We've got a customer who builds inspection and light transport robots for factories and warehouses, runs the fleet itself and pays for its own repairs. It wants a bare four-wheeled, battery-driven chassis that steers its front wheels like a car (Ackermann), because skid steering ruins the floors. We'd make 200 a year. It carries 50 kg and weighs no more than 65 kg itself, so that two people can load it into a van. It must pass a 750 mm door even while steering, be under 950 mm long, carry the payload no higher than 350 mm, and turn round in a 3.5 m aisle.

Loaded, it should do 8 km/h, climb 10 degree ramps and cross 20 mm thresholds without shaking the instruments. Keep 50 mm clear underneath even when it bottoms out. The system is 48 V with 800 W of motor power in all, and IP44. I want three hours per charge with 100 W going to the payload, and charging with the payload left on. Payloads need 12 V and 24 V at 10 A each, plus 48 V and CAN, and they bolt on with the series 30 slot-8 nuts the customer already stocks. It needs an emergency stop. When that's hit, or the power dies, it must brake by itself and stay put, on a ramp too.

A technician should be able to change a wheel or a drive with hand tools without opening the electronics. It's a mid-priced product: sturdy, not fancy. We're a sheet-metal and machining shop. Our mills can't take anything as big as the finished body, and pieces over half a metre don't fit the tumbler, so their edges get broken by hand.

The designer's answer:

## What 50 kg, a ramp and a threshold ask for

I aim for 55 kg of chassis, so 105 kg laden: 1,030 N, or 258 N per wheel. For shocks I take three times that, 774 N on one wheel.

- **Ramp:** 1,030 × sin 10° = 179 N, plus about 30 N of rolling drag. On two driven 240 mm wheels that is 209 × 0.12 / 2 = 12.5 N m each.
- **Threshold:** pushing the front wheels over 20 mm from rest takes 515 × 66.3/100 = 341 N, or 20.5 N m per driven wheel for a moment. It also needs a grip of 0.66.
- **Steering at rest:** friction of 0.8 at a mean radius of 34 mm gives 258 × 0.8 × 0.034 = 7 N m per wheel.

## Four choices that fix the layout

| Question | Chosen | Alternative | Why it loses here |
|---|---|---|---|
| Drive | a motor in each rear wheel | one 700 W motor and a differential in the hull | each half shaft needs two joints that follow a 31° arm swing; a drive repair opens the hull |
| Suspension | double wishbones | single trailing arms | a 102 mm arm with the same travel tips the kingpin by 31° |
| Steering | one servo and a rack | a servo on each kingpin | two 7 N m drives to seal, and one failure leaves the wheels crossed |
| Body | welded sheet hull | bolted profile frame with panels | every panel joint must be sealed for IP44 |

The wheelbase is 600 and the track 518. The battery lies low between the axles, the steering gear behind the front axle, and the motor drive upright on the rear bulkhead.

## Keeping the wheels upright

Upper and lower wishbones are both 102 long and their pivots are 97 apart at both ends, so each corner is a parallelogram. The arms slope down 15° empty and swing 5° down and 26° up. The price is about 6 mm of sideways scrub at the tyre.

The damper stands on the lower arm, 70 from its pivot. Its spring is 21 N/mm with 2 mm of preload. A 50 kg payload lifts the arms by about 9° and leaves 102 × (sin 6° + sin 11°) = 30 mm of bump.

In a shock at full bump the damper carries 774 × 100 / (70 × 0.96) = 1,150 N. The arm is 20 thick beside the damper's window. The damper stands off centre, so the nearer cheek takes 70% of the bending: 0.7 × 24,300 / 617 = 28 MPa, low for 6061, which yields at 240.

## Steering with little bump steer

An 18-tooth pinion of module 1.5 moves the rack 30 each way, which turns the inner wheel 33° and the outer 25°. True Ackermann asks 23° of the outer; whether that marks a floor at full lock is to be tested. The tie rod is 104 long and falls 14°, close to the wishbones' 102 and 15°, so it swings nearly with them: at full bump the toe is 0.8° off.

At full lock the inner wheel's lever shrinks to 31 mm. The rack then needs about 7/0.031 + 7/0.068 = 330 N. The servo's rated 10 N m gives 10/0.0135 = 740 N. A sprung yoke under the rack takes up play and wear. A magnet on the pinion gives the absolute angle, so there is no homing.

## Driving and braking

Each hub motor gives 15.6 N m rated at 214 rpm and 35 N m peak, against 12.5 and 20.5 N m needed. It runs on a 6202 outboard and a 6004 inboard. A nut clamps the hollow axle to a steel upright, and flats back up its friction against the torque. The front wheels run on two 6203 bearings each.

The stop button has two channels. One drops the contactor that feeds both drives; the other opens the drive's stop input, which shorts the motor windings.

## A hull that is never milled

The suspension ears are laser-cut with their holes. A jig pins each pair against a ground spacer bar while the hull is welded. One eye of each wishbone locates it; the other floats by 1.2 mm and takes up error along the pivot. Across it the bolts have 0.4 of play; the first welded hulls must be measured against both.

Two slotted rails carry the payload. Their longest span between screws is 467. With 245 N in the middle of each, the bending is 28.6 N m / 625 mm³ = 46 MPa and the sag 1.4 mm.

## Pieces at 200 a year

| Pieces | Material | Process and what it asks |
|---|---|---|
| Hull floor, sides, gussets | S235, 2 mm | laser, weld; the sides' lower edges brushed by hand |
| Bulkheads, arches, damper brackets, cross bars, lugs | S355, 4 and 5 mm | laser; arches, brackets and lugs folded, bend radius equals thickness |
| Deck | 5052, 2 mm | laser, fold, white powder |
| Rails | 6063-T6 | extrusion, sawn and drilled |
| Wishbones, front uprights, rack housing | 6061-T6 | milled; rounded inside corners |
| Knuckles | 7075-T6 | milled |
| Rear uprights | C45 | milled, broached |
| Front wheels, wheel covers | A356 | gravity die cast, seats turned |
| Motor rims, stator carriers | 6061-T6 | turned |
| Axles; sleeves and spacers | 42CrMo4; stainless 303 | turned |
| Rack; pinion | C45; 16MnCr5 | rack milled, pinion hobbed; hardened, ground |
| Nose, tail, collars, rail caps | ASA | printed; 200 a year doesn't pay for moulds |

One outer cover fits all four wheels, so its die makes 800 a year.

Bought: battery, tyres, dampers, stators, magnet rings, steering servo, motor drive, converters, ball joints, sockets and buttons.

## Leads that move with the wheels

Each motor lead leaves through the hollow axle, is clipped to the upright, and hangs in a free loop to a clip on the hull. It ends in a plug on the hull's side. Inside, the looms run through clips beside the battery. The leads under the deck have service loops, so the deck can be lifted before it is unplugged.

## Assembly and repair

Weld and coat the hull; fit the drive and converters; drop in the steering gear, built on the bench. Then come dampers, wishbones, tie rods and uprights, the wheels, the battery and electronics shelf, nose and tail, and last the deck with its rails.

A rear wheel comes off with its motor and upright: two M8 pivot bolts, one plug and one clip. A front wheel needs its cover and one locknut removed.

## Check against the brief

| Target | Verdict |
|---|---|
| 50 kg payload | met for a load centred between the rails: 46 MPa, 137 MPa in a threefold shock, where 6063-T6 yields at 170. **Missed** for a load at mid-span more than 19 off centre: over one rail the shock gives 275 MPa. The rails need more depth or a support at mid-span |
| 65 kg | not shown: 55 kg is my aim; the parts' weights, with brakes and hatch, must be added up |
| 750 mm door | met: 600 straight, about 660 at full lock, 7 more with the arms level |
| 950 mm long | met: 840, about 844 while steering |
| Payload at 350 mm or lower | met: 311 |
| Turn in 3.5 m | met: about 3.1 m over the outer front wheel |
| 8 km/h | met: 214 rpm × 0.754 m × 60 / 1000 = 9.7 km/h |
| 10° ramp | met: 12.5 of 15.6 N m |
| 20 mm threshold | torque and travel suffice; grip from rest and shaking of the instruments to be tested |
| 50 mm clear | 59 under the inner pivots at full bump, less the tyres' squash. That must be measured at 774 N; over 8 calls for an earlier bump stop |
| 48 V, 800 W | met: 2 × 350 + 100 W |
| Three hours | about 4 h: 960 Wh × 0.9 / 210 W; to be tested |
| Payload supply, CAN, slot nuts | met: 12 V and 24 V at 15 A, 48 V at 10 A, slots 8.2 wide; the converters' heat in the closed hull is to be tested |
| Charging with payload on | met: socket in the hull's side |
| IP44 | gaskets, bellows and seals throughout; to be tested |
| Brake by itself | shorted windings slow it without supply; stopping distance to be tested |
| Stay put on a ramp | **missed**: laden on 10° it creeps, at an estimated 0.4 m/s, and 105 kg could roll into someone. Before release each rear wheel needs a spring-applied brake that current holds off, good for more than 179 × 0.12 / 2 = 10.7 N m. Behind the stator the hub motor leaves it a ring 58 to 90 across and 14 deep; whether one fits there, or the motor must grow, has still to be worked out. Until then the robot must keep off ramps |
| Wheel or drive change | met for wheels and hub motors; **missed** for the steering servo, which lies under the deck and the electronics shelf. Before release it needs a sealed hatch in the hull floor, and room to draw its shaft out of the pinion: that takes 34, and the battery's strap leaves 24. With its shaft the servo is 159 long, and the free floor under it 132, so the places of servo and battery have still to be worked out |
| Mid price | not costed; parts and hours must be priced before release |

The model still lacks the rear-wheel brakes, rails that bear an off-centre load, the hatch for the steering servo and the room to draw its shaft. I accept three other weak spots. The hub motors add unsprung mass. A new battery means taking off the payload and deck, with sixteen screws. The edges of deck and hull sides are hand work.

design.py (build123d, millimetres) builds the pieces and their assembly, and ends with product, the parts list, where each made piece names the folder of its shop programs. Its other words: bodies: what moves as one, the first standing still; joins: how the copies of a body hold; joints: a tree, each at 0 in the pose drawn; stops: copies that meet at the end of a range; loops: pins that close a linkage; couples: gears, screws, belts and cables; rolls: how it runs on the floor; springs: their two ends; cables: drawn only; order: each copy with the way it comes from, and how far; show: about six seconds of the product at work; along: threaded on before the wire is fixed; carries: the load of its use; yearly: how many are made in a year; spec: the ratings, loads, sizes and flows of such a product; drives: what moves each axis; tools: tool points with their payload. Part 1 of 4:

FILE: design.py
"""Ackermann-steered robot chassis for 50 kg: double wishbones, a steering rack and two hub motors.

The nose points to -x, the left side to -y.
"""

import math
from collections import defaultdict
from contextlib import contextmanager

from build123d import *


# ---------------------------------------------------------------- sizes

WHEELBASE, TRACK, TYRE_D = 600, 518, 240
AXLE_X, WHEEL_Y, AXLE_Z = WHEELBASE / 2, TRACK / 2, TYRE_D / 2
CLEAR = {3: 3.4, 4: 4.5, 5: 5.5, 6: 6.6, 8: 8.4}  # clearance holes
CLINCH_HOLE = {3: 4.2, 4: 5.4}  # holes for self-clinching and broaching nuts
STUD_FLANGE, STUD_HOLE, WASHER_M4 = 1, {4: 6, 5: 7}, 0.8  # weld studs to ISO 13918, and the holes that clear their flanges
LEAD, BUSH_LEAD = 0.5, 1  # lead-in chamfer of bores and shaft ends; a wrapped bush needs more for the bend under its flange
BEARING_FIT, SLIDING_FIT = 0.02, 0.02
SHEET, PLATE, BULKHEAD = 2, 4, 5  # the thicknesses; each is also its inside bend radius
EDGE_BREAK = 0.3  # deck and hull sides are too long to tumble: the cut edges that a hand meets are brushed off so far

# hull
HULL_X, HULL_Y, HULL_LOW, HULL_TOP = 358, 100, 124, 291.3
FLOOR = HULL_LOW + SHEET
END_X, END_Y, END_LOW = HULL_X + BULKHEAD, 104, 122  # outer face, half width and lower edge of the end bulkheads
ARCH_X, ARCH_FOOT, ARCH_WINDOW = 217.5, 196, 262
BRACKET_FOOT, BRACKET_WINDOW = 226, 255
LEG_Y, WEB_TOP, EAR_R, SLIT = 80, 282, 10.5, PLATE + 0.4
TAB_W, TAB_L, TAB_HOLE = 20, 24, 16  # folded tabs under the rails
CROSS_BAR_LOW = 110
GUSSET_W, GUSSET_LOW, GUSSET_TOP = 25, 112, 286  # the strips at the hull's corners, which run down to the lower pivots' ears
BAY_SEAM, SEAM = 274, (0.4, 0.3)  # the seam at the inner edge of each damper bay is engraved, so wide and deep
DECK_SCREW, LUG_W, LUG_L = (346, 58), 20, 20
LOOM_HOLES, LOOM_D = {-1: (-40, 238), 1: (-34, 267)}, 20  # cable way through the front and the rear bulkhead
LOOM_WAYS = {-1: [(2, 2), (-2, -2)], 1: [(0, 3), (2.5, -1.5), (-2.5, -1.5)]}  # a hole for each cable in the front and rear grommet
MOTOR_SOCKET, MOTOR_FLANGE, MOTOR_SOCKET_DEPTH, MOTOR_LEAD = (253, 151), (31, 3), 14, 7
MOTOR_PLUG, MOTOR_PLUG_TURN = (17, 21, 12, 24), 25  # thread, across, height and reach of the outlet, and its turn up from level
CHARGE_AT, FUSE_HOLDERS, HOLDER_HOLE, HOLDER_DEPTH = (-112, 148), [(x, 148) for x in (-182, -161, -140)], 12.3, 40  # in the right side, clear of any payload
SERVO_FUSE = (-112, 178)  # the steering servo's fuse has a holder of its own, behind the contactor
CLIP_T, CLIP_LEGS, CLIP_W, CLIP_REACH = 1.2, 2.6, 10, 8  # P-clips
CLIP_Y = HULL_Y - SHEET - STUD_FLANGE
LEAD_WASHERS = 2  # under the motor lead's clip on the hull: they hold its moving loop off the edges of gusset and bulkhead
LEAD_CLIP_Y = HULL_Y + STUD_FLANGE + LEAD_WASHERS * WASHER_M4
LEAD_CLIP, LOOM_CLIPS, LOOM_RUN, LOOM_CLIP_D = (322, 178), (-10, 150), 180, 10  # heights, and places along the hull
PANEL_EAR = (109, 244)
NOSE_SCREWS = [(44, 136), (92, 149), PANEL_EAR]
TAIL_SCREWS = [(75, 133), (92, 133), PANEL_EAR]
TAIL_POST, TAIL_POST_X = (71, 206), 394

# deck and rails
DECK_Z, DECK_Y, DECK_SLOPE, SKIRT = 296, 101, 30, 23.5
DECK_NOSE, DECK_FRONT, DECK_REAR = -404, -379, 372
DECK_PANELS = 7  # the top, two shoulders and four skirts
DECK_TAIL = [(392, 95), (392, 57), (377, 48)]
CREASE = [(-361, 128), (178, 162), (347, 123)]  # where the shoulder turns down into the skirt, in plan
VENT_X, VENT_Z, VENT_L, VENT_W = 35, (255.5, 249.5), 22, 2.5
WING = [(16, 247), (71, 250), (173, 258), (173, 282), (71, 268), (71, 264), (16, 256)]  # along the rear skirt, height
WING_SCREWS = [(22, 252), (166, 269.5)]
RAIL_Y, RAIL_L, RAIL_W, RAIL_H = 80, 694, 30, 15
SLOT_W, SLOT_LIP, SLOT_ROOM, SLOT_FLOOR = 8.2, 2, 16.5, 6.5  # T-slot for series 30 slot-8 nuts
RAIL_SEAT, RAIL_POCKET = 3, 8  # the screws' heads lie under the slot's floor, so that nuts slide past
RAIL_VOID = (3.5, 11, 11.6)  # width, height and offset of the two hollows
CAP_L, CAP_W, CAP_H, CAP_TIP = 30, 36, RAIL_H - 0.5, 1.5  # under the rails' tops, so that a payload lies on the rails
CAP_TENON, CAP_SCREW = (12, 3), 6  # screwed to the slot's floor from above, so that a cap comes off for slide-in nuts
SOCKET_X, SOCKET_Y, PANEL_HOLE = -259, 41, 22.3
GASKET, GASKET_WINDOW, GASKET_T = (2 * END_X - 1, 2 * HULL_Y), (2 * END_X - 12, 2 * HULL_Y - 16, 3), 4

# nose and tail
WALL, FLANGE, BACK_WALL = 3, 4, 5
LIMITER = (4.3, 7)  # a brass sleeve in the plastic takes each M4 screw's 1.5 N m
HATCH, HATCH_Z = (160, 58, 6), 252  # the opening in the back wall of nose and tail
SHELL_GASKET, SHELL_GROOVE = (2, 7, 3), (1.5, 7.5, 2)  # from and to how far round the hatch, and how thick or deep: the foam is squeezed by a third
DRAIN = (12, 0.8, 3)  # width and depth of a channel down the back, too thin for a 1 mm probe, and the height of its mouth
FACET = ((-395, 84), (-END_X, 124.5))  # the nose's corner facet, in plan
FACET_LAND = 2  # taken off the facet's feather edge
NOSE_BAND = [(253, -409, 2.5), (272, -412, 0), (294, -404.5, 21)]  # height, apex, start along the facet
NOSE_CHIN = [(156, -368, (-366.5, 80)), (180, -384, (-371, 95)), (253, -405, (-391, 87))]  # height, apex, corner
NOSE_ROOM = [(182, -381, (-369, 90)), (253, -402, (-388, 84)), (272, -409, (-392.5, 82)), (290.5, -402.5, (-382.5, 92))]
FRONT_LENS = [(5, 259), (13, 258), (37, 265), (37, 276), (29, 277), (5, 263)]  # along the facet, height
HEAD_STRIP = [(-62, 254.5), (62, 254.5), (52, 264), (-52, 264)]
TAIL_X, TAIL_Y, TAIL_BAND, TAIL_LOW = 404, 102, 257, 118
TAIL_SIDE = [(END_X + WALL, 150), (390, 178), (TAIL_X, 231)]
TAIL_CHAMFER = [(TAIL_X, TAIL_Y, 229), (END_X + WALL, TAIL_Y, 189), (391, 66, 181)]
TAIL_CORNER = [(401, 112.7), (418, 101), (418, 92), (TAIL_X, 74)]
REAR_LENS = [(3, 272), (18, 265.5), (18, 284), (3, 277)]
TAIL_STRIP = [(-47, 279), (47, 279), (36, 288), (-36, 288)]
FRONT_MARKER, REAR_MARKER, MARKER_SEAT, MARKER_WAY = (26, 268), (11, 275), 12, 15  # lamps behind the corner lenses
LENS_LEDGE, REFLECTOR = 1.2, (9, 0.55)  # depth and taper of the hollow that spreads each lamp's light over its lens
BEZEL, BEZEL_RISE = [(0.5, 261, 3), (20, 261, 1), (20, 287, 1), (0.5, 287, 3)], 1.5
TAIL_SEAM, TAIL_NOTCH = (272, 1, 0.6), (48, 26, 1.5)  # height, width and depth; place, width and depth
HOOD_FOOT, TAIL_FACET = 88, 3  # where the hood's edge has come down to the horns, and how far the panel's corners fall back
BUTTON_Y, BUTTON_Z, POWER_COLLAR, POWER_RING, STOP_COLLAR, SOCKET_COLLAR = 20, 252, 10, 1.5, 3, 4
STOP_BRACKET = (42, 30)  # width and height of the steel channel behind the stop button
BUTTON_DEPTH, SOCKET_DEPTH, SOCKET_GASKET, SOCKET_MOUTH = 34, 24, 1, (16, 5)
RECEIVER_AT = (20, 240)
LIGHT_BOARD, LIGHT_ROW = (114, 19), 6  # the row of lamps lies this far inside one edge
LIGHT_TAIL_HOLE, LIGHT_NOSE_HOLE = (52.5, 0), (44, -9)
HEAD_LIGHT, TAIL_LIGHT = (-395, 259), (396, 283)
BOARD_T = 1.6

# suspension
PIVOT_Y, LOWER_Z, UPPER_Z = 114, 115, 212
ARM_X, ARM_L, DROOP, REBOUND, BUMP = 290, 102, 15, 5, 26  # the wishbones slope by DROOP when empty, and swing down and up from there
ARM_T, EYE_D, EYE_L, EYE_BORE, CORNER_R = 12, 20, 20, 14, 4.5
SLEEVE_D, SLEEVE_BORE, SLEEVE_L = 11.97, 8.2, 22.2
FLOATING_L = SLEEVE_L + 1  # one eye locates each wishbone; the other floats, and takes up the weldment's error
ARM_HALF = HULL_X - ARM_X - (SLEEVE_L - EYE_L) / 2
FORK_PLAY, WINDOW_PLAY, EAR_PLAY, MOUTH = 0.1, 0.1, 0.3, 1  # room for the sleeves, which the bolts take up, and the forks' lead-in
FORK_X, CHEEK, FORK_DEPTH = AXLE_X - ARM_X, 6, 16.5
OUTER_Y = PIVOT_Y + ARM_L * math.cos(math.radians(DROOP))
OUTER_Z = LOWER_Z - ARM_L * math.sin(math.radians(DROOP))
UPRIGHT_H, HUB_RISE = UPPER_Z - LOWER_Z, AXLE_Z - OUTER_Z
DAMPER_ON_ARM, DAMPER_SHIFT, DAMPER_TOP, DAMPER_SLEEVE = 70, 9, (124, 241), 16.2
DAMPER_LOW, DAMPER_FOOT, DAMPER_HIGH = [(PIVOT_Y + DAMPER_ON_ARM * math.cos(math.radians(lift - DROOP)), LOWER_Z + DAMPER_ON_ARM * math.sin(math.radians(lift - DROOP))) for lift in (-REBOUND, 0, BUMP)]
DAMPER_L = math.dist(DAMPER_TOP, DAMPER_FOOT)
SAG, STROKE = math.dist(DAMPER_TOP, DAMPER_LOW) - DAMPER_L, DAMPER_L - math.dist(DAMPER_TOP, DAMPER_HIGH)
SPRING_D, SPRING_WIRE, SPRING_TURNS, SPRING_SEAT, SPRING_TOP = 44, 5, 5, 46, 25
SPRING_L = DAMPER_L - SPRING_SEAT - SPRING_TOP
WINDOW_X, BOSS_X, EAR_GAP = DAMPER_SHIFT + (DAMPER_SLEEVE + WINDOW_PLAY) / 2, FORK_X + SLEEVE_L / 2 + CHEEK, DAMPER_SLEEVE + EAR_PLAY
UPPER_STEP, LOWER_STEP = 90, 45  # where the wishbones thicken for their outer bosses
LOWER_BLEND, LOWER_NECK = 8, 57  # the lower one carries the spring: it thickens in a radius, and is at full depth before its legs narrow beside the damper

# steering
KINGPIN_Y, KNUCKLE_H, KNUCKLE_R, KNUCKLE_FACE, JAW = 233, 52, 10, 11, 8
STEER_ARM, STEER_ARM_T = (66, -20), 12
BALL_D, BALL_NECK, BALL_W, BALL_RING = 17.5, 11, 18, 8  # the rod end tilts by 24 degrees; the suspension asks for 19 down and 12 up
RACK_X, RACK_Z, RACK_D, RACK_HALF, RACK_TRAVEL, RACK_GAPS = -232, 159.5, 15.95, 92, 30, 17
MODULE, TEETH, FACE, BACKLASH = 1.5, 18, 14, 0.1
PITCH_R, PITCH_LINE = MODULE * TEETH / 2, 6.5
PINION_RISE = PITCH_LINE + PITCH_R
PINION_Y = -28  # so far to the left that the teeth never reach the bush on the right
BOX_FRONT, BOX_REAR, BOX_HALF, BOX_TOWER, BOX_ARM, BOX_TOP = -19, 25, 61, 33, 14, 52
BOX_BORE, RACK_BORE, PINION_SEATS = 31.98, 18, (-15, 14)  # two 6804 bearings
SERVO_PILOT, PILOT_SEAT = (31.98, 4), (32.02, 4)  # 32 h7 slips into 32 H7
BOX_FEET = [(x, y) for x in (-10, 3) for y in (-50, 50)]
YOKE_D, YOKE_BORE, YOKE_TOP, YOKE_LOW, YOKE_LIFT = 17.9, 18, -4, -22.4, 0.1  # under the mesh; its plug is screwed home and backed off by the lift
YOKE_SPRING, YOKE_POCKET, YOKE_PLUG = (1.6, 11, 11, 15), 11.5, (20, 1.5, 10)  # wire, across, fitted and free length: 110 N; thread, pitch and length
SERVO_HOLE, SERVO_L, SENSOR_HOLE, SENSOR_COVER_D = 24.75, 125, 15.5, 55  # the servo's square flange: four M5 on a circle of 70
SERVO_SOCKET, SERVO_PLUG, PLUG_THREAD = (113, 31), (12, 15, 14, 24), 6  # behind the flange and beside the axis; M12 elbow plug
SENSOR_BOARD, PINION_NOSE, HOLDER_HEAD, MAGNET = 40, -16, (16, 4), (6, 2.5)
INNER_BALL, ROD_END_H, ROD_END_THREAD = 20, 42, 25
ROD_L, ROD_D, ROD_TAP, ROD_HEXAGON = 80, 13, 22, (11, 14)  # the tie rod turns in its ball joint; 3 of free thread each way set the toe by 2.6 degrees
CUFF, CUFF_D, CUFF_WALL = (54, 60), 11, 2  # the plain groove in the tie rod that seats the bellows' small end
COLLAR_BORE, COLLAR_D, COLLAR_L, COLLAR_EAR, COLLAR_BEAD = 44, 50, 11, (32, -24), (8.5, 0.8)  # the bead begins so high, and stands so far out
BELLOWS_CRESTS, CLAMP_W = [30, 30, 29, 28, 26, 22], 5
FOLD_START, FOLD_PITCH, FOLD_DEPTH, FOLD_WALL = 2.5, 8.6, 10, 1.2  # 135 of wall spans 19 to 93 from lock to lock, and packs into 14
RACK_STOP, STEER_TURN = RACK_HALF - BOX_HALF, round(math.degrees(RACK_TRAVEL / PITCH_R))  # the ball joints meet housing and bush 1 beyond the controller's limit

# wheels; z runs outward from the tyre's middle
RIM_R, RIM_BORE_R, RIM_HALF, COVER_R, COVER_FLAT_R, BOSS_R = 86, 75, 21, 90, 70, 24
COVER_EDGE, COVER_FACE, COVER_IN, BOSS_TOP, SEAL_TOP, SPIGOT = 25, 31, 27, 41, 35, 18
BOSS_BLEND, BOSS_EDGE = 2, 3
SCREW_R, SCREW_SEAT, SCREW_COUNT, SCREW_TURN = 80.5, 24, 8, {-1: 14, 1: 23}
TREAD_R, TREAD_PITCHES, GROOVE_W, GROOVE_DEPTH = 31, 16, 1.6, 2
GROOVES = ([(68, 0), (51, 3), (34, 8.5)], [(40, 5), (19, 21), (2, 43)], [(27, 13.5), (43, 17), (60, 19)], [(62, 11), (55, 10.5), (47, 10)])  # the tread
SIDEWALL_RIB = [(98, 28.5), (97, 30), (94.5, 30), (93, 27.5)]  # the ring that guards the rim
TYRE_BITE = 0.4  # the tyre is moulded 5% under the rim and stretched on; it is drawn only this far into rim and flanges
HUB_IN, HUB_OUT, HUB_SEAT, HUB_GAP, HUB_BEARING, HUB_R = -14, 27, -12, 11, 12, 25.5  # front hub, two 6203 bearings 23 apart: 109 N m
HUB_WASHER, WASHER_SPIGOT = (10.5, 23, 3.5), (16.9, 2)  # it covers the inner ring's whole face, and centres in its bore
INNER_SPACER, SPACER_COLLAR = (17.2, 22), (34.2, 3)  # the collar holds the spacer within 0.4 of the axis until the stub is through
STUB_COLLAR = WHEEL_Y + HUB_SEAT - KINGPIN_Y - KNUCKLE_FACE
AXLE_SHOULDER, AXLE_END, AXLE_FLATS, AXLE_BORE, LEAD_HOLE_Z = OUTER_Y + EYE_D / 2 - WHEEL_Y, -68.5, 13, 8.5, 20
FLATS_PLAY = 0.12  # off the axle's milled flats, so that they always enter the broached hole; the nut clamps the axle
TAB_CLIP, CLIP_POST = (28, MOTOR_LEAD / 2 + CLIP_REACH), 28  # a tab under the axle's nut carries the lead's clip on a post
STACK, STATOR_R, STATOR_BORE_R, SLOTS, POLES = 26, 68, 40, 27, 30
CARRIER_IN, CARRIER_OUT, CARRIER_HOLES, CARRIER_HOLE_R, CARRIER_HOLE_D = -11, 15, 3, 27, 16

# inside the hull
BATTERY, BATTERY_X, BATTERY_SOCKET = (250, 160, 150), 70, 118
STRAP_Y, STRAP_W, STRAP_FOOT, TRAY_LIP, BATTERY_PLAY = 50, 30, 20, 20, 1
PAD = (200, STRAP_W, 5)  # foam under each strap, squeezed by 30%
STRAP_TOP = BATTERY[2] + 0.7 * PAD[2]
STRAP_HOLE = BATTERY[0] / 2 + 12
DRIVE, DRIVE_Z, DRIVE_HOLES, DRIVE_TERMINALS = (97, 150, 31), 192, (112, 70), (66, 8)  # upright on the rear bulkhead, which leaves the bay behind the motor sockets free
CONVERTER, CONVERTER_AT, CONVERTER_HOLES = (92, 58, 32), (-308, 35), 82
CONTROL_SUPPLY, CONTROL_SUPPLY_AT, CONTROL_SUPPLY_HOLES = (70, 32, 20), (-146, -78), 60
SHELF, SHELF_X, POSTS, POST_L = (124, 188), -146, (110, 172), 90
SHELF_Z = FLOOR + STUD_FLANGE + POST_L
CONTROL_BOARD, CONTROL_Y, CONTROL_HOLES, STANDOFF_L = (110, 76), -38, (100, 66), 8
PLUGS = {"supply": (-41, -23), "drive": (-27, -30), "tail": (-11, -30), "stop": (4, -30), "pack": (19, -30), "charge": (31, -30),
         "coil": (38, 24), "servo": (22, 30), "host": (9, 30), "angle": (-4, 30), "radio": (-17, 30), "nose": (-31, 30)}  # on the control board
LIGHT_PLUGS = {"feed": (0, -8.5), "left": (-27, -8.5), "right": (27, -8.5)}  # on the back of a light board
FUSE_AT, FUSE_HOLES, CONTACTOR_AT, CONTACTOR_HOLES = (-28, 43), 60, (29, 43), 56


# ---------------------------------------------------------------- helpers

UP, DOWN = (Align.CENTER, Align.CENTER, Align.MIN), (Align.CENTER, Align.CENTER, Align.MAX)
X, Y, Z = Vector(1, 0, 0), Vector(0, 1, 0), Vector(0, 0, 1)


def outline(points, plane=Plane.XY):
    """A face through (u, v) or (u, v, corner radius) points."""
    face = Face(Wire.make_polygon([Vector(*p[:2]) for p in points]))
    for p in points:
        if len(p) > 2:
            face = face.fillet_2d(p[2], [min(face.vertices(), key=lambda v: math.dist((v.X, v.Y), p[:2]))])
    return plane.from_local_coords(face if face.normal_at().Z > 0 else -face)


def both_sides(half):
    """Points of one half, followed by their mirror images across u = 0."""
    return [*half, *[(-p[0], *p[1:]) for p in reversed(half)]]


def both_flanks(half):
    """The same across v = 0."""
    return [*half, *[(p[0], -p[1], *p[2:]) for p in reversed(half)]]


def section(profile):
    """The half section (r, z) of a round piece."""
    return outline(profile, Plane.XZ)


def ring(bore, d, length, lead=0.0):
    """Half section of a ring that stands on z = 0, with its outer edges broken."""
    outer = [(d / 2 - lead, 0), (d / 2, lead), (d / 2, length - lead), (d / 2 - lead, length)] if lead else [(d / 2, 0), (d / 2, length)]
    return section([(bore / 2, 0), *outer, (bore / 2, length)])


def bore(d, length, origin, way, lead=LEAD):
    """A through bore with a lead-in at both ends, as a solid to take away."""
    profile = [(0, 0), (d / 2 + lead, 0), (d / 2, lead), (d / 2, length - lead), (d / 2 + lead, length), (0, length)]
    return Solid.revolve(section(profile), 360, Axis.Z).moved(at(origin, way))


def at(origin, z=Z, x=None):
    return Plane(Vector(origin), x_dir=x, z_dir=z).location


def fold(plane, a, b, angle, t):
    """A bend that leaves the outer face on plane along a to b (the sheet lies to its left) and turns down.

    Returns the bend, and the outer plane of the flange, which lies at negative y from a's end."""
    a, b = plane.from_local_coords(Vector(*a)), plane.from_local_coords(Vector(*b))
    along, down = (b - a).normalized(), -plane.z_dir
    axis = Axis(a + down * 2 * t, along)
    bend = Solid.revolve(Face(Wire.make_polygon([a, b, b + down * t, a + down * t])), angle, axis)
    normal = plane.z_dir.rotate(Axis((0, 0, 0), along), angle)
    return bend, Plane(axis.position + normal * 2 * t, x_dir=along, z_dir=normal)


def on(plane, point):
    local = plane.to_local_coords(Vector(point))
    return local.X, local.Y


def grid(size, centre=(0, 0)):
    return [(centre[0] + i * size[0] / 2, centre[1] + j * size[1] / 2) for i in (-1, 1) for j in (-1, 1)]


def mirrored(points):
    return [(s * u, v) for u, v in points for s in (-1, 1)]


def polar(r, angle):
    return r * math.cos(math.radians(angle)), r * math.sin(math.radians(angle))


def upright_plane(a, b):
    """The upright plane through two points in plan: u runs from a to b, v is the height, and it faces to the right of a to b."""
    along = (Vector(*b) - Vector(*a)).normalized()
    return Plane(Vector(*a), x_dir=along, z_dir=along.cross(Z))


# ---------------------------------------------------------------- hull


def damper_x(end):
    """The dampers stand ahead of the middle of the front wishbones' span and ahead of that of the rear ones."""
    return end * ARM_X - DAMPER_SHIFT


# each folded cross member: back face, and the way in which its tabs point
ARCHES = [(end * ARCH_X, end) for end in (-1, 1)]
BRACKETS = [(damper_x(end) + way * EAR_GAP / 2, way) for end in (-1, 1) for way in (-1, 1)]
RAIL_SCREWS = sorted(x + way * TAB_HOLE for x, way in ARCHES + BRACKETS)
COLLAR_SCREWS = [(RACK_X + s * COLLAR_EAR[0], RACK_Z + s * COLLAR_EAR[1]) for s in (-1, 1)]
STRAP_SCREWS = grid((2 * STRAP_HOLE, 2 * STRAP_Y), (BATTERY_X, 0))
CONVERTER_SCREWS = grid((CONVERTER_HOLES, 2 * CONVERTER_AT[1]), (CONVERTER_AT[0], 0))
CONVERTER_SCREWS += [(CONTROL_SUPPLY_AT[0] + s * CONTROL_SUPPLY_HOLES / 2, CONTROL_SUPPLY_AT[1]) for s in (-1, 1)]
DRIVE_SCREWS, POST_SCREWS = grid(DRIVE_HOLES[::-1], (0, DRIVE_Z)), grid(POSTS, (SHELF_X, 0))
LEAD_STUD, LOOM_STUDS = (LEAD_CLIP[0], LEAD_CLIP[1] - MOTOR_LEAD / 2 - CLIP_REACH), [(x, LOOM_RUN + LOOM_CLIP_D / 2 + CLIP_REACH) for x in LOOM_CLIPS]
PIVOTS = {"lower": mirrored([(PIVOT_Y, LOWER_Z)]), "upper": mirrored([(PIVOT_Y, UPPER_Z)])}


def make_hull_floor():
    with BuildPart() as floor:
        with BuildSketch():
            Rectangle(2 * HULL_X, 2 * (HULL_Y - SHEET))
            with Locations(*[(RACK_X + x, y) for x, y in BOX_FEET]):  # for the steering gear's screws
                Circle(CLEAR[6] / 2, mode=Mode.SUBTRACT)
        extrude(amount=SHEET)
    return floor.part


def hull_side(side, holes=()):
    """Drawn lying flat with its outer face up, and the height as y."""
    flat = lambda places: Locations(*[(-side * x, z) for x, z in places])
    with BuildPart() as wall:
        with BuildSketch():
            with Locations((0, HULL_LOW)):
                Rectangle(2 * HULL_X, HULL_TOP - HULL_LOW, align=(Align.CENTER, Align.MIN))
            for members, foot in ((ARCHES, ARCH_FOOT), (BRACKETS, BRACKET_FOOT)):  # slits for the cross members
                with flat([(x + way * PLATE / 2, foot) for x, way in members]):
                    Rectangle(SLIT, HULL_TOP, align=(Align.CENTER, Align.MIN), mode=Mode.SUBTRACT)
            for places, d in (([(RACK_X, RACK_Z)], COLLAR_BORE), (COLLAR_SCREWS, CLINCH_HOLE[4]), ([MOTOR_SOCKET], PANEL_HOLE), *holes):
                with flat(places):
                    Circle(d / 2, mode=Mode.SUBTRACT)
        extrude(amount=SHEET)
        chamfer(wall.edges().group_by(Axis.Y)[0].sort_by(Axis.Z)[-1], EDGE_BREAK)  # the outer lower edge; the inner one lies in the floor's weld
        with BuildSketch(Plane.XY.offset(SHEET)):
            with Locations(*mirrored([(BAY_SEAM, HULL_LOW)])):
                Rectangle(SEAM[0], BRACKET_FOOT - SHEET - HULL_LOW, align=(Align.CENTER, Align.MIN))
        extrude(amount=-SEAM[1], mode=Mode.SUBTRACT)
    return wall.part


def make_hull_side():
    return hull_side(-1)


def make_right_hull_side():
    return hull_side(1, [([CHARGE_AT], PANEL_HOLE), ([*FUSE_HOLDERS, SERVO_FUSE], HOLDER_HOLE)])


def make_corner_gusset():
    """Drawn lying flat: x runs from the bulkhead along the hull's side, y is the height."""
    with BuildPart() as gusset:
        extrude(outline([(0, GUSSET_LOW), (4, GUSSET_LOW, 4), (GUSSET_W, HULL_LOW, 4), (GUSSET_W, GUSSET_TOP, 2), (0, GUSSET_TOP)]), SHEET / 2, both=True)
    return gusset.part


def make_deck_lug():
    """An angle on the inner face of a bulkhead, which is x = 0; its top lies under the deck."""
    with BuildPart() as lug:
        extrude(outline([(0, 0, 2 * PLATE), (-LUG_L, 0), (-LUG_L, -PLATE), (-PLATE, -PLATE, PLATE), (-PLATE, -LUG_L), (0, -LUG_L)], Plane.XZ), LUG_W / 2, both=True)
        with Locations((DECK_SCREW[0] - HULL_X, 0)):
            Hole(2)  # tapped M4
    return lug.part


def end_bulkhead(screws, loom_hole):
    reach = PIVOT_Y + EAR_R
    half = [(86, END_LOW, 8), (PIVOT_Y - 5, LOWER_Z - EAR_R, 9), (reach, LOWER_Z - EAR_R, 10), (reach, LOWER_Z + 6, 9), (END_Y, LOWER_Z + 24, 8),
            (END_Y, UPPER_Z - 20, 6), (reach, UPPER_Z - 7, 9), (reach, UPPER_Z + 9, 9), (PANEL_EAR[0] + 7, UPPER_Z + 17, 4),
            (PANEL_EAR[0] + 7, PANEL_EAR[1] + 8, 4), (END_Y, PANEL_EAR[1] + 8, 2), (END_Y, HULL_TOP - 5), (HULL_Y, HULL_TOP)]
    with BuildPart() as bulkhead:
        extrude(outline(both_sides(half), Plane.YZ), BULKHEAD)
        with BuildSketch(Plane.YZ):
            with Locations(*PIVOTS["lower"], *PIVOTS["upper"]):
                Circle(CLEAR[8] / 2)
            with Locations(*mirrored(screws)):
                Circle(2)  # tapped M4
            with Locations(loom_hole):
                Circle(LOOM_D / 2)
        extrude(amount=BULKHEAD, mode=Mode.SUBTRACT)
    return bulkhead.part


def make_front_bulkhead():
    return end_bulkhead(NOSE_SCREWS, LOOM_HOLES[-1])


def make_rear_bulkhead():
    return end_bulkhead([*TAIL_SCREWS, TAIL_POST], LOOM_HOLES[1])


def cross_member(ear, foot, window):
    """A web across the hull with an ear through each side, and two tabs folded toward +x under the rails."""
    (y, z), top, near, far = ear, DECK_Z - SHEET - 2 * PLATE, RAIL_Y - TAB_W / 2, RAIL_Y + TAB_W / 2
    outer = [(HULL_Y, foot), (y + EAR_R, z - EAR_R + 1, 10), (y + EAR_R, z + EAR_R - 3, 10), (HULL_Y, z + 26), (HULL_Y, HULL_TOP),
             (far + PLATE, HULL_TOP), (far + PLATE, WEB_TOP, 1.9), (far, WEB_TOP, 1.9), (far, top), (near, top), (near, WEB_TOP, 2)]
    back = Plane((0, 0, 0), x_dir=-Y, z_dir=-X)
    with BuildPart() as member:
        extrude(outline(both_sides([(LEG_Y, window, 10), (LEG_Y, foot, 4), *outer]), Plane.YZ), PLATE)
        for middle in (-RAIL_Y, RAIL_Y):
            bend, tab = fold(back, (middle + TAB_W / 2, top), (middle - TAB_W / 2, top), 90, PLATE)
            add(bend)
            flat = TAB_L - 2 * PLATE
            extrude(outline([(0, 0), (0, -flat, 3), (TAB_W, -flat, 3), (TAB_W, 0)], tab), -PLATE)
        with Locations(*[(TAB_HOLE, s * RAIL_Y, DECK_Z - SHEET) for s in (-1, 1)]):
            Hole(2, PLATE)  # tapped M4
        with BuildSketch(Plane.YZ):
            with Locations(*mirrored([ear])):
                Circle(CLEAR[8] / 2)
        extrude(amount=PLATE, mode=Mode.SUBTRACT)
    return member.part


def make_arch():
    return cross_member((PIVOT_Y, UPPER_Z), ARCH_FOOT, ARCH_WINDOW)


def make_damper_bracket():
    return cross_member(DAMPER_TOP, BRACKET_FOOT, BRACKET_WINDOW)


def make_cross_bar():
    reach = PIVOT_Y + EAR_R
    half = [(90, CROSS_BAR_LOW, 20), (PIVOT_Y - 8, LOWER_Z - EAR_R, 10), (reach, LOWER_Z - EAR_R, 9), (reach, HULL_LOW, 9)]
    with BuildPart() as bar:
        extrude(outline(both_sides(half), Plane.YZ), PLATE)
        with BuildSketch(Plane.YZ):
            with Locations(*PIVOTS["lower"]):
                Circle(CLEAR[8] / 2)
        extrude(amount=PLATE, mode=Mode.SUBTRACT)
    return bar.part


def make_deck_gasket():
    with BuildPart() as gasket:  # drawn as cut; the hull's edge sinks a third into it
        with BuildSketch():
            Rectangle(*GASKET)
            RectangleRounded(*GASKET_WINDOW, mode=Mode.SUBTRACT)
        extrude(amount=GASKET_T)
    return gasket.part


# ---------------------------------------------------------------- deck and rails


def shoulder(x, y):
    """The point of the deck's sloping shoulder over (x, y)."""
    return Vector(x, y, DECK_Z - (abs(y) - DECK_Y) * math.tan(math.radians(DECK_SLOPE)))


def roof(drop):
    """Section across the robot of all that lies more than drop under the deck's outer face."""
    edge, wide = DECK_Y - drop * math.tan(math.radians(DECK_SLOPE / 2)), 170
    return outline(both_sides([(wide, 0), (wide, DECK_Z - drop - (wide - edge) * math.tan(math.radians(DECK_SLOPE))), (edge, DECK_Z - drop)]), Plane.YZ)


def skirt_plane(side):
    """Outer face of the rear skirt: u runs rearward from the deck's widest point, v is the height."""
    a, b = [Vector(x, side * y) for x, y in CREASE[1:]]
    along = (b - a).normalized()
    return a, along, along.cross(Z) * -side


def folded_deck():
    """The deck as laser and brake leave it."""
    top = Plane.XY.offset(DECK_Z)
    edge = DECK_Y - 2 * SHEET * math.tan(math.radians(DECK_SLOPE / 2))
    front, widest, rear = [shoulder(x, -y) for x, y in CREASE]
    bend, slope = fold(top, (DECK_FRONT, -edge), (DECK_REAR, -edge), DECK_SLOPE, SHEET)
    rim, skirts = [(0, 0)], []
    for a, b in ((front, widest), (widest, rear)):
        along = (b - a).normalized()
        angle = slope.z_dir.get_angle(along.cross(Z))
        inward = slope.z_dir.cross(along) * 2 * SHEET * math.tan(math.radians(angle / 2))
        a, b = a + along * 0.8 * (a is widest), b - along * 0.8 * (b is widest)  # the two skirts stop short of their corner
        rim += [on(slope, a + inward), on(slope, b + inward)]
        skirts.append((*fold(slope, *rim[-2:], angle, SHEET), math.dist(*rim[-2:]), a, b))
    corner = on(slope, widest + slope.y_dir * 5)
    rim[3:3] = [(rim[2][0], corner[1]), (rim[3][0], corner[1])]  # its relief
    with BuildPart() as deck:
        add(bend)
        extrude(outline([*rim, (DECK_REAR - DECK_FRONT, 0)], slope), -SHEET)
        for bend, skirt, length, a, b in skirts:
            add(bend)
            extrude(outline([(0, 0), on(skirt, a - Z * SKIRT), on(skirt, b - Z * SKIRT), (length, 0)], skirt), -SHEET)
        skirt = skirts[0][1]
        with BuildSketch(skirt):  # vents
            with Locations(*[on(skirt, (VENT_X, front.Y + (widest.Y - front.Y) * (VENT_X - front.X) / (widest.X - front.X), z)) for z in VENT_Z]):
                SlotOverall(VENT_L, VENT_W)
        extrude(amount=-SHEET, mode=Mode.SUBTRACT)
        with BuildSketch(upright_plane(*[(x, -y) for x, y in CREASE[1:]])):
            with Locations(*WING_SCREWS):
                Circle(CLINCH_HOLE[3] / 2)
        extrude(amount=-SHEET, mode=Mode.SUBTRACT)
        mirror(about=Plane.XZ)
        with BuildSketch(top):
            with BuildLine():
                ThreePointArc((DECK_FRONT, -edge), (DECK_NOSE, 0), (DECK_FRONT, edge))
                Polyline(*both_flanks([(DECK_FRONT, edge), (DECK_REAR, edge), *DECK_TAIL]))
            make_face()
            for xs, y, d in ((RAIL_SCREWS, RAIL_Y, CLEAR[4]), ([-DECK_SCREW[0], DECK_SCREW[0]], DECK_SCREW[1], CLEAR[4]), ([SOCKET_X], SOCKET_Y, PANEL_HOLE)):
                with Locations(*[(x, s * y) for x in xs for s in (-1, 1)]):
                    Circle(d / 2, mode=Mode.SUBTRACT)
        extrude(amount=-SHEET)
    return deck.part


def brushed_off(edge, normal):
    """What the brush takes from a straight cut edge of a face with that normal."""
    aside, overrun = normal.cross(edge % 0), (edge % 0) * 2 * EDGE_BREAK
    start, end = edge @ 0 - overrun, edge @ 1 + overrun
    return Solid.extrude(Face(Wire.make_polygon([start + way * EDGE_BREAK for way in (normal, aside, -normal, -aside)])), end - start)


def make_deck():
    with BuildPart() as deck:
        add(folded_deck())
        panels = deck.faces().sort_by(SortBy.AREA)[-2 * DECK_PANELS :]
        rounds = deck.faces().filter_by(GeomType.CYLINDER).edges()
        breaks = [brushed_off(edge, panel.normal_at()) for panel in panels for edge in panel.outer_wire().edges() if edge not in rounds and edge.length > 2 * SHEET]
        vents = [edge for panel in panels for slot in panel.inner_wires() if slot.length > 2 * VENT_L and slot.center().Z < DECK_Z - SKIRT for edge in slot.edges()]
        chamfer([*rounds.filter_by(GeomType.CIRCLE).group_by(Axis.X)[0], *vents], EDGE_BREAK)  # the bowed front, the vents
        add(breaks, mode=Mode.SUBTRACT)  # and the rest of the outline, on both faces
    return deck.part


def make_wing():
    with BuildPart() as wing:
        extrude(outline(WING), SHEET)
        with Locations(*WING_SCREWS):
            Hole(CLEAR[3] / 2)
    return wing.part


RAIL_SECTION = both_sides([(RAIL_W / 2, 0, 1), (RAIL_W / 2, RAIL_H, 1), (SLOT_W / 2, RAIL_H, 0.5), (SLOT_W / 2, RAIL_H - SLOT_LIP, 0.5),
                           (SLOT_ROOM / 2, RAIL_H - SLOT_LIP, 0.5), (SLOT_ROOM / 2, SLOT_FLOOR, 0.5)])


def make_rail():
    with BuildPart() as rail:
        with BuildSketch(Plane.YZ):
            add(outline(RAIL_SECTION))
            with Locations(*mirrored([(RAIL_VOID[2], RAIL_H / 2)])):
                RectangleRounded(RAIL_VOID[0], RAIL_VOID[1], 1, mode=Mode.SUBTRACT)
        extrude(amount=RAIL_L / 2, both=True)
        with Locations(*[(x, 0, SLOT_FLOOR) for x in RAIL_SCREWS]):
            Hole(CLEAR[4] / 2, SLOT_FLOOR)
            Hole(RAIL_POCKET / 2, SLOT_FLOOR - RAIL_SEAT)
        with Locations(*[(s * (RAIL_L / 2 - CAP_SCREW), 0, SLOT_FLOOR) for s in (-1, 1)]):
            Hole(1.5, SLOT_FLOOR)  # tapped M3
    return rail.part


def make_rail_cap():
    with BuildPart() as cap:
        extrude(outline([(0, 0), (CAP_L, 0), (CAP_L, CAP_TIP), (3, CAP_H), (0, CAP_H)], Plane.XZ), CAP_W / 2, both=True)
        extrude(outline([(CAP_L + 1, -9), (CAP_L - 3, -5), (CAP_L - 3, 5), (CAP_L + 1, 9)]), RAIL_H, mode=Mode.SUBTRACT)  # notch in the toe
        with Locations((0, 0, SLOT_FLOOR)):  # tenon in the rail's slot
            Box(CAP_TENON[0], SLOT_ROOM - 1.2, CAP_TENON[1], align=(Align.MAX, Align.CENTER, Align.MIN))
        chamfer(cap.faces().sort_by(Axis.X)[0].edges(), 0.8)
        with Locations((-CAP_SCREW, 0, 0)):
            Hole(CLEAR[3] / 2)
    return cap.part


# ---------------------------------------------------------------- nose and tail


def bow(z, apex, corner, end=None):
    """A level section of the nose: an arc between two corners, and straight flanks back to the bulkhead."""
    end = end or (-END_X + 1, corner[1])
    points = [Vector(*p, z) for p in both_flanks([corner, end])]
    return Face(Wire([Edge.make_three_point_arc(points[-1], (apex, 0, z), points[0]), *[Edge.make_line(a, b) for a, b in zip(points, points[1:])]]))


def nose_band(inset=0):
    a, b = Vector(*FACET[0]), Vector(*FACET[1])
    return [bow(z, apex + inset, tuple(a + (b - a).normalized() * start + X * inset)[:2], (b.X + inset, b.Y)) for z, apex, start in NOSE_BAND]


def facet_plane(a, b, side, rise=0):
    """A corner facet on that side, facing out: u runs from a to b, and the height is v or -v."""
    along = (Vector(b[0], side * b[1]) - Vector(a[0], side * a[1])).normalized()
    return Plane((a[0], side * a[1], 0), x_dir=along, z_dir=along.cross(Z) * -side).offset(rise)


def lamp_axis(plane, marker, depth):
    return plane.from_local_coords((marker[0], marker[1] * plane.y_dir.Z, -depth))


def lens_seat(plane, lens, marker, way):
    """Room for a corner lens, behind it the reflector and the stepped hole for its lamp, and the way for the leads."""
    up = plane.y_dir.Z
    edge = outline([(u, up * v) for u, v in lens], plane).outer_wire()
    pocket, mouth = [Face(edge.offset_2d(grow, Kind.INTERSECTION)) for grow in (0.15, -LENS_LEDGE)]
    floor = Wire.make_polygon([lamp_axis(plane, marker, REFLECTOR[0]) + (edge @ 0 - lamp_axis(plane, marker, 0)) * REFLECTOR[1] for edge in mouth.outer_wire().order_edges()])
    reflector = Solid.make_loft([Wire.make_polygon([edge @ 0 - plane.z_dir * WALL for edge in mouth.outer_wire().order_edges()]), floor], True)
    hole = section([(0, 0), (3, 0), (3, -MARKER_SEAT), (2.2, -MARKER_SEAT), (2.2, -MARKER_WAY - 1.5), (0, -MARKER_WAY - 1.5)])
    return [Solid.extrude(pocket.moved(Location(plane.z_dir)), -plane.z_dir * (WALL + 1)), reflector, Solid.revolve(hole, 360, Axis.Z).moved(at(lamp_axis(plane, marker, 0), plane.z_dir)),
            Solid.make_cylinder(1.8, 20, Plane(lamp_axis(plane, marker, MARKER_WAY), z_dir=way))]


def panel(low):
    """The flat flange by which nose and tail lie on their bulkheads."""
    y, z = PANEL_EAR
    return both_sides([(END_Y - 10, low), (END_Y, low + 8), (END_Y, z - 14), (y + 7, z - 7, 3), (y + 7, z + 9), (END_Y, z + 9), (END_Y, TAIL_BAND)])


def back_plane(end):
    """The face by which the nose (end -1) or the tail lies on its bulkhead, about the hatch's middle; z points into the shell."""
    return Plane((end * END_X, 0, HATCH_Z), x_dir=Y * end, z_dir=X * end)


def round_hatch(gap):
    return HATCH[0] + 2 * gap, HATCH[1] + 2 * gap, HATCH[2] + gap


def hatch_frame(inner, outer, depth):
    with BuildPart() as frame:
        with BuildSketch():
            RectangleRounded(*round_hatch(outer))
            RectangleRounded(*round_hatch(inner), mode=Mode.SUBTRACT)
        extrude(amount=depth)
    return frame.part


def make_shell_gasket():
    return hatch_frame(*SHELL_GASKET)  # drawn as cut


def back_openings(end, floor):
    """The hatch, the gasket's groove round it, and the drain that leads from the room's floor down behind the flange"""
    back = back_plane(end)
    with BuildPart() as openings:
        with BuildSketch(back):
            RectangleRounded(*HATCH)
            with Locations((0, floor + DRAIN[2] / 3 - HATCH_Z)):
                Rectangle(DRAIN[0], DRAIN[2])
        extrude(amount=BACK_WALL)
        with BuildSketch(back):
            with Locations((0, floor - HATCH_Z)):
                Rectangle(DRAIN[0], floor - TAIL_LOW, align=(Align.CENTER, Align.MAX))
        extrude(amount=DRAIN[1])
        add(hatch_frame(*SHELL_GROOVE).moved(back.location))
    return openings.part


def marker_way(end, side):
    """The way that a corner lamp's leads take into the room; in the nose it slants clear of the gasket's groove."""
    return -X if end > 0 else Vector(-1, -2 * side).normalized()


def strip_outline(points, grow):
    return Face(outline(points, Plane.YZ).outer_wire().offset_2d(grow, Kind.INTERSECTION))


def make_nose():
    with BuildPart() as nose:
        loft(nose_band(), ruled=True)
        extrude(roof(SHEET + 0.3), -500, mode=Mode.INTERSECT)
        Box(1000, 2 * (FACET[1][1] - FACET_LAND), 1000, mode=Mode.INTERSECT)
        loft([bow(*row, (-END_X - 1, END_Y - 0.5)) for row in NOSE_CHIN], ruled=True)
        extrude(outline(panel(END_LOW), Plane.YZ.offset(-END_X)), -FLANGE)
        loft([bow(z, apex, corner, (-END_X - BACK_WALL, corner[1])) for z, apex, corner in NOSE_ROOM], ruled=True, mode=Mode.SUBTRACT)
        add(back_openings(-1, NOSE_ROOM[0][0]), mode=Mode.SUBTRACT)
        extrude(strip_outline(HEAD_STRIP, 0.15).moved(Pos(-420, 0, 0)), 30, dir=X, mode=Mode.SUBTRACT)
        for side in (-1, 1):
            add(lens_seat(facet_plane(*FACET, side), FRONT_LENS, FRONT_MARKER, marker_way(-1, side)), mode=Mode.SUBTRACT)
        bosses = mirrored([(LIGHT_NOSE_HOLE[0], HEAD_LIGHT[1] - LIGHT_NOSE_HOLE[1])])
        with BuildSketch(Plane.YZ.offset(HEAD_LIGHT[0])):  # bosses for the light board
            with Locations(*bosses):
                Circle(4)
        extrude(amount=-10.5)
        with BuildSketch(Plane.YZ.offset(HEAD_LIGHT[0])):
            with Locations(*bosses):
                Circle(1.2)  # for thread-forming screws
        extrude(amount=-8.5, mode=Mode.SUBTRACT)
        with BuildSketch(Plane.YZ.offset(-END_X)):
            with Locations(*mirrored(NOSE_SCREWS)):
                Circle(LIMITER[1] / 2)
        extrude(amount=-FLANGE, mode=Mode.SUBTRACT)
    return nose.part


def make_head_lens():
    with BuildPart() as lens:
        loft(nose_band(), ruled=True)
        loft(nose_band(4), ruled=True, mode=Mode.SUBTRACT)
        extrude(outline(HEAD_STRIP, Plane.YZ.offset(-420)), 30, mode=Mode.INTERSECT)
    return lens.part


def tail_hump(inset):
    """The tail's sloping lower body, or with an inset the inside of its wall."""
    side = [(x - inset * 1.2, z + inset * 0.6) for x, z in TAIL_SIDE[:-1]] + [(TAIL_X - inset, TAIL_SIDE[-1][1])]
    crease = TAIL_CORNER[-1]
    facet = [(*crease, 0), (TAIL_X - TAIL_FACET, TAIL_Y, 0), (*crease, DECK_Z)]
    with BuildPart() as hump:
        extrude(outline([(END_X - inset, side[0][1]), *side, (TAIL_X - inset, DECK_Z - 2 * inset), (END_X - inset, DECK_Z - 2 * inset)], Plane.XZ), TAIL_Y - 1.5 * inset, both=True)
        for corners in (TAIL_CHAMFER, facet):
            for s in (-1, 1):
                a, b, c = [Vector(x, s * y, z) for x, y, z in corners]
                normal = (c - a).cross(b - a).normalized()
                out = normal if normal.X > 0 else -normal
                split(bisect_by=Plane(a - out * inset, z_dir=out), keep=Keep.BOTTOM)
    return hump.part


def tail_room():
    with BuildPart() as room:
        add(tail_hump(WALL))
        split(bisect_by=Plane.YZ.offset(END_X + BACK_WALL))
        for place, start, d in ((TAIL_POST, END_X, 2 * LIMITER[1]), ((LIGHT_TAIL_HOLE[0], TAIL_LIGHT[1]), TAIL_LIGHT[0], 8)):
            with BuildSketch(Plane.YZ.offset(start)):  # posts for the long screws and the light board
                with Locations(*mirrored([place])):
                    Circle(d / 2)
            extrude(amount=TAIL_X - start, mode=Mode.SUBTRACT)
    return room.part

def make_tail():
    start, along, out = skirt_plane(1)
    horn = start + along * (WING[2][0] + 0.5) + out * SHEET
    band = [(END_X, END_Y + 0.5), (horn.X, END_Y + 0.5), (horn.X, horn.Y), *TAIL_CORNER]
    under_deck = both_flanks([(horn.X - 1, CREASE[2][1] + 1), (CREASE[2][0] + 1.5, CREASE[2][1] + 1), (DECK_REAR + 1, DECK_Y + 0.5), *[(x + 0.5, y + g) for (x, y), g in zip(DECK_TAIL, (0.5, -0.5, -0.5))]])
    with BuildPart() as seat:  # the deck lies flush in the top
        extrude(outline(under_deck, Plane.XY.offset(TAIL_BAND)), 50)
        extrude(roof(SHEET + 0.3), 500, mode=Mode.SUBTRACT)
    with BuildPart() as tail:
        extrude(outline(both_flanks(band), Plane.XY.offset(TAIL_BAND)), DECK_Z - TAIL_BAND)
        extrude(outline(both_sides([(HOOD_FOOT, TAIL_BAND), (TAIL_CORNER[-1][1], TAIL_SEAM[0])]), Plane.YZ.offset(TAIL_X - TAIL_FACET)), 20, dir=X, mode=Mode.SUBTRACT)  # the hood's lower edge
        add(tail_hump(0))
        extrude(roof(0), 500, mode=Mode.INTERSECT)
        add(seat.part, mode=Mode.SUBTRACT)
        extrude(outline(panel(TAIL_LOW), Plane.YZ.offset(END_X)), FLANGE)
        room = tail_room()
        add([room, back_openings(1, room.bounding_box().min.Z)], mode=Mode.SUBTRACT)
        for places, start, length, d in ((TAIL_SCREWS, END_X, FLANGE, LIMITER[1]), ([TAIL_POST], END_X, 45, LIMITER[1]), ([TAIL_POST], TAIL_POST_X, 15, 10),
                                         ([(LIGHT_TAIL_HOLE[0], TAIL_LIGHT[1])], TAIL_LIGHT[0], 10, CLEAR[3]), ([(BUTTON_Y, BUTTON_Z)], TAIL_X - WALL, WALL, PANEL_HOLE)):
            with BuildSketch(Plane.YZ.offset(start)):
                with Locations(*mirrored(places)):
                    Circle(d / 2)
            extrude(amount=length, mode=Mode.SUBTRACT)
        extrude(strip_outline(TAIL_STRIP, 0.15).moved(Pos(TAIL_X - WALL, 0, 0)), WALL, dir=X, mode=Mode.SUBTRACT)
        with Locations((TAIL_X, 0, TAIL_SEAM[0])):  # the seam under the light strip
            Box(2 * TAIL_SEAM[2], 2 * TAIL_CORNER[-1][1], TAIL_SEAM[1], mode=Mode.SUBTRACT)
        for side in (-1, 1):
            with Locations(at((TAIL_SIDE[1][0], side * TAIL_NOTCH[0], TAIL_SIDE[1][1]), (2, 0, -1), Y)):  # facets in the hump's lower edge
                Box(TAIL_NOTCH[1], 20, 2 * TAIL_NOTCH[2], mode=Mode.SUBTRACT)
            facet = facet_plane(*TAIL_CORNER[:2], side, BEZEL_RISE)
            extrude(outline([(u, v * facet.y_dir.Z, r) for u, v, r in BEZEL], facet), -BEZEL_RISE - 1)
            add(lens_seat(facet, REAR_LENS, REAR_MARKER, marker_way(1, side)), mode=Mode.SUBTRACT)
    return tail.part


def make_stop_bracket():
    """Clamped behind the tail's wall by the stop button's nut; its legs stand on the bulkhead, and take a blow on the button. Its face is z = 0"""
    half, reach = STOP_BRACKET[0] / 2, TAIL_X - WALL - END_X
    with BuildPart() as bracket:
        extrude(outline(both_sides([(half - SHEET, -SHEET, SHEET), (half - SHEET, -reach), (half, -reach), (half, 0, 2 * SHEET)][::-1]), Plane.XZ), STOP_BRACKET[1] / 2, both=True)
        Hole(PANEL_HOLE / 2)
    return bracket.part


def flat_lens(points):
    with BuildPart() as lens:
        extrude(outline([(*p, 0.6) for p in points]), WALL)
    return lens.part


def make_front_marker_lens():
    return flat_lens(FRONT_LENS)


def make_rear_marker_lens():
    return flat_lens(REAR_LENS)


def make_tail_lens():
    return flat_lens(TAIL_STRIP)


# ---------------------------------------------------------------- suspension

FORK_IN, FORK_OUT = FORK_X - (SLEEVE_L + FORK_PLAY) / 2, FORK_X + (SLEEVE_L + FORK_PLAY) / 2
FORK_BACK = 2 * FORK_X - BOSS_X
ARM_TIP, EYE_R, EYE_IN = ARM_L + EYE_D / 2, EYE_D / 2, ARM_HALF - EYE_L
FORK = [(BOSS_X, ARM_TIP), (FORK_OUT + MOUTH, ARM_TIP), (FORK_OUT, ARM_TIP - 2 * MOUTH), (FORK_OUT, ARM_L - FORK_DEPTH, CORNER_R),
        (FORK_IN, ARM_L - FORK_DEPTH, CORNER_R), (FORK_IN, ARM_TIP - 2 * MOUTH), (FORK_IN - MOUTH, ARM_TIP), (FORK_BACK, ARM_TIP)]
NEAR_EYE = [(EYE_IN, -EYE_R), (ARM_HALF, -EYE_R), (ARM_HALF, EYE_R + 1, 6)]
FAR_EYE = [(-p[0], *p[1:]) for p in reversed(NEAR_EYE)]
UPPER_PLAN = [*NEAR_EYE, (BOSS_X, UPPER_STEP - 2, 8), *FORK, (FORK_BACK, UPPER_STEP - 2, 6), (-43, 62, 20), *FAR_EYE,
              (-EYE_IN, 20, 10), (-32, 52, 12), (2, 70, 8), (23, 64, 6), (EYE_IN, 20, 10)]
LOWER_PLAN = [*NEAR_EYE, (BOSS_X, LOWER_NECK, 8), *FORK, (FORK_BACK, 92, CORNER_R), (-BOSS_X, 86, 6), (-BOSS_X, LOWER_NECK, 8), *FAR_EYE,
              (-EYE_IN, 16, 8), (-34, 32, 8), (34, 32, 8), (EYE_IN, 16, 8)]
LOWER_WINDOW = [(x, u, CORNER_R) for x, u in ((-WINDOW_X, 44), (WINDOW_X, 44), (WINDOW_X, DAMPER_ON_ARM + 11.5), (-WINDOW_X, DAMPER_ON_ARM + 11.5))]


def wishbone(plan, step, windows=(), bolts=(), blend=0):
    """x runs along the inner pivots toward the robot's end, y out to the wheel. Turned over, it serves the other side."""
    with BuildPart() as arm:
        extrude(outline(plan), EYE_R, both=True)
        for window in windows:
            extrude(outline(window), EYE_R, both=True, mode=Mode.SUBTRACT)
            for s in (-1, 1):  # its lead-ins
                extrude(outline(window, Plane.XY.offset(s * (EYE_R - MOUTH))), MOUTH, Z * s, taper=-45, mode=Mode.SUBTRACT)
        with BuildSketch(Plane.YZ):
            with Locations((ARM_L / 2, 0)):
                SlotOverall(ARM_L + EYE_D, EYE_D)
            with Locations(((EYE_R + step) / 2, ARM_T), ((EYE_R + step) / 2, -ARM_T)):
                Rectangle(step - EYE_R, ARM_T, mode=Mode.SUBTRACT)
            if blend:
                with Locations((step, ARM_T / 2 + blend), (step, -ARM_T / 2 - blend)):
                    Circle(blend, mode=Mode.SUBTRACT)
        extrude(amount=ARM_HALF + 1, both=True, mode=Mode.INTERSECT)
        add([bore(EYE_BORE, EYE_L, (x, 0, 0), X, BUSH_LEAD) for x in (-ARM_HALF, EYE_IN)], mode=Mode.SUBTRACT)
        add([bore(SLEEVE_BORE, BOSS_X - x, (x, u, 0), X) for x, u in ((FORK_BACK, ARM_L), *[(-BOSS_X, u) for u in bolts])], mode=Mode.SUBTRACT)
    return arm.part


def make_upper_wishbone():
    return wishbone(UPPER_PLAN, UPPER_STEP)


def make_lower_wishbone():
    return wishbone(LOWER_PLAN, LOWER_STEP, [LOWER_WINDOW], [DAMPER_ON_ARM], LOWER_BLEND)


KINGPIN_OUT = KINGPIN_Y - OUTER_Y
JAW_GAP = KNUCKLE_H + 2.2  # the bushes' flanges take 1 at each jaw
JAW_LOW, JAW_HIGH = HUB_RISE - JAW_GAP / 2, HUB_RISE + JAW_GAP / 2
JAW_TIP = KINGPIN_OUT + KNUCKLE_R
UPRIGHT_PLAN = [(-EYE_R, -EYE_R, 9.9), (9.5, -EYE_R, 3), (9.5, JAW_LOW - JAW, 3.2), (JAW_TIP, JAW_LOW - JAW, 1), (JAW_TIP, JAW_LOW, 1), (9, JAW_LOW, 3.2), (3, 16, 10),
                (3, JAW_HIGH, CORNER_R), (JAW_TIP, JAW_HIGH, 1), (JAW_TIP, JAW_HIGH + JAW, 1), (9.5, JAW_HIGH + JAW, 3.2), (9.5, UPRIGHT_H + EYE_R, 9.5), (-EYE_R, UPRIGHT_H + EYE_R, 9.9)]
KINGPIN_BORE = 12


def make_front_upright():
    """Drawn lying flat: x out to the wheel and y up from the lower pivot."""
    with BuildPart() as upright:
        extrude(outline(UPRIGHT_PLAN), EYE_L / 2, both=True)
        add([bore(EYE_BORE, EYE_L, (0, y, -EYE_L / 2), Z, BUSH_LEAD) for y in (0, UPRIGHT_H)], mode=Mode.SUBTRACT)
        add([bore(KINGPIN_BORE, JAW, (KINGPIN_OUT, y, 0), Y, BUSH_LEAD) for y in (JAW_LOW - JAW, JAW_HIGH)], mode=Mode.SUBTRACT)
    return upright.part


REAR_NECK = 17  # the upright is no wider than its eye up to here, so that it clears the lower wishbone's fork at full droop
REAR_PLAN = both_sides([(EYE_L / 2, -EYE_R), (EYE_L / 2, REAR_NECK, CORNER_R), (18, HUB_RISE - 8, 8), (18, HUB_RISE + 13, 12), (EYE_L / 2, UPRIGHT_H - 24, 20), (EYE_L / 2, UPRIGHT_H + EYE_R)])
AXLE_HOLE = (16.1, AXLE_FLATS)


def axle_hole(play=0):
    """Round with two flats."""
    with BuildSketch() as hole:
        Circle((AXLE_HOLE[0] + play) / 2)
        Rectangle(AXLE_HOLE[1] + play, 2 * AXLE_HOLE[0], mode=Mode.INTERSECT)
    return hole.sketch.face()


def make_rear_upright():
    """Drawn lying flat: y up from the lower pivot, z along the motor's axle. It is steel, because the axle's shoulder presses on it with 270 MPa."""
    with BuildPart() as upright:
        extrude(outline(REAR_PLAN), EYE_R, both=True)
        with BuildSketch(Plane.YZ):
            with Locations((UPRIGHT_H / 2, 0)):
                SlotOverall(UPRIGHT_H + EYE_D, EYE_D)
        extrude(amount=EYE_L, both=True, mode=Mode.INTERSECT)
        add([bore(EYE_BORE, EYE_L, (-EYE_L / 2, y, 0), X, BUSH_LEAD) for y in (0, UPRIGHT_H)], mode=Mode.SUBTRACT)
        extrude(axle_hole().moved(Pos(0, HUB_RISE)), EYE_R, both=True, mode=Mode.SUBTRACT)  # broached for the axle's flats
    return upright.part


def make_axle_tab():
    """The axle nut's washer, keyed on the flats, with an arm for the lead's clip. Turned over, it serves the other side"""
    with BuildPart() as tab:
        with BuildSketch():
            Circle(15)
            SlotCenterPoint(Vector(TAB_CLIP) / 2, TAB_CLIP, 16)
            add(axle_hole(0.3), mode=Mode.SUBTRACT)
            with Locations(TAB_CLIP):
                Circle(CLINCH_HOLE[4] / 2, mode=Mode.SUBTRACT)
        extrude(amount=SHEET / 2, both=True)
    return tab.part


# bore, outside, length
TUBES = {"Pivot sleeve": (SLEEVE_BORE, SLEEVE_D, SLEEVE_L), "Floating sleeve": (SLEEVE_BORE, SLEEVE_D, FLOATING_L),
         "Damper sleeve": (SLEEVE_BORE, SLEEVE_D, DAMPER_SLEEVE), "Outer bearing spacer": (35, 39.8, HUB_GAP)}
TUBE_LEAD, SPACER_D, SPACER_L = 0.3, 15, 2 * DAMPER_SHIFT + DAMPER_SLEEVE
SPACER = [(SLEEVE_D / 2 - TUBE_LEAD, 0), (SLEEVE_D / 2, TUBE_LEAD), (SLEEVE_D / 2, DAMPER_SLEEVE), (SPACER_D / 2, DAMPER_SLEEVE), (SPACER_D / 2, SPACER_L - TUBE_LEAD), (SPACER_D / 2 - TUBE_LEAD, SPACER_L)]


def tube(name):
    with BuildPart() as piece:
        revolve(ring(*TUBES[name], TUBE_LEAD), Axis.Z)
    return piece.part


def make_pivot_sleeve():
    return tube("Pivot sleeve")


def make_floating_sleeve():
    return tube("Floating sleeve")


def make_damper_sleeve():
    return tube("Damper sleeve")


def make_damper_spacer():
    """Its thin end is the sleeve in the damper's foot, so that the two go into the wishbone as one."""
    with BuildPart() as spacer:
        revolve(section([(SLEEVE_BORE / 2, 0), *SPACER, (SLEEVE_BORE / 2, SPACER_L)]), Axis.Z)
    return spacer.part


def make_inner_bearing_spacer():
    with BuildPart() as spacer:
        revolve(ring(0, INNER_SPACER[1], HUB_GAP, TUBE_LEAD), Axis.Z)
        with Locations((0, 0, HUB_GAP / 2)):
            Cylinder(SPACER_COLLAR[0] / 2, SPACER_COLLAR[1])
        add(bore(INNER_SPACER[0], HUB_GAP, (0, 0, 0), Z), mode=Mode.SUBTRACT)
    return spacer.part


def make_outer_bearing_spacer():
    return tube("Outer bearing spacer")


# the coil-over damper runs along z from its lower eye
DAMPER_EYE, DAMPER_NECK, DAMPER_MOUTH, PISTON = DAMPER_SLEEVE - 0.6, 28, 86, 6


def damper_eye(z, neck_to):
    with BuildPart() as eye:
        with Locations(at((0, 0, z), X)):
            Cylinder(EYE_R - 0.5, DAMPER_EYE)
        chamfer(eye.edges().filter_by(GeomType.CIRCLE), 1.2)
        with BuildSketch(Plane.XY.offset(z)):
            RectangleRounded(12, 15, 3)
        extrude(amount=neck_to - z)
        with Locations(at((0, 0, z), X)):
            Hole(6.01)
    return eye.part
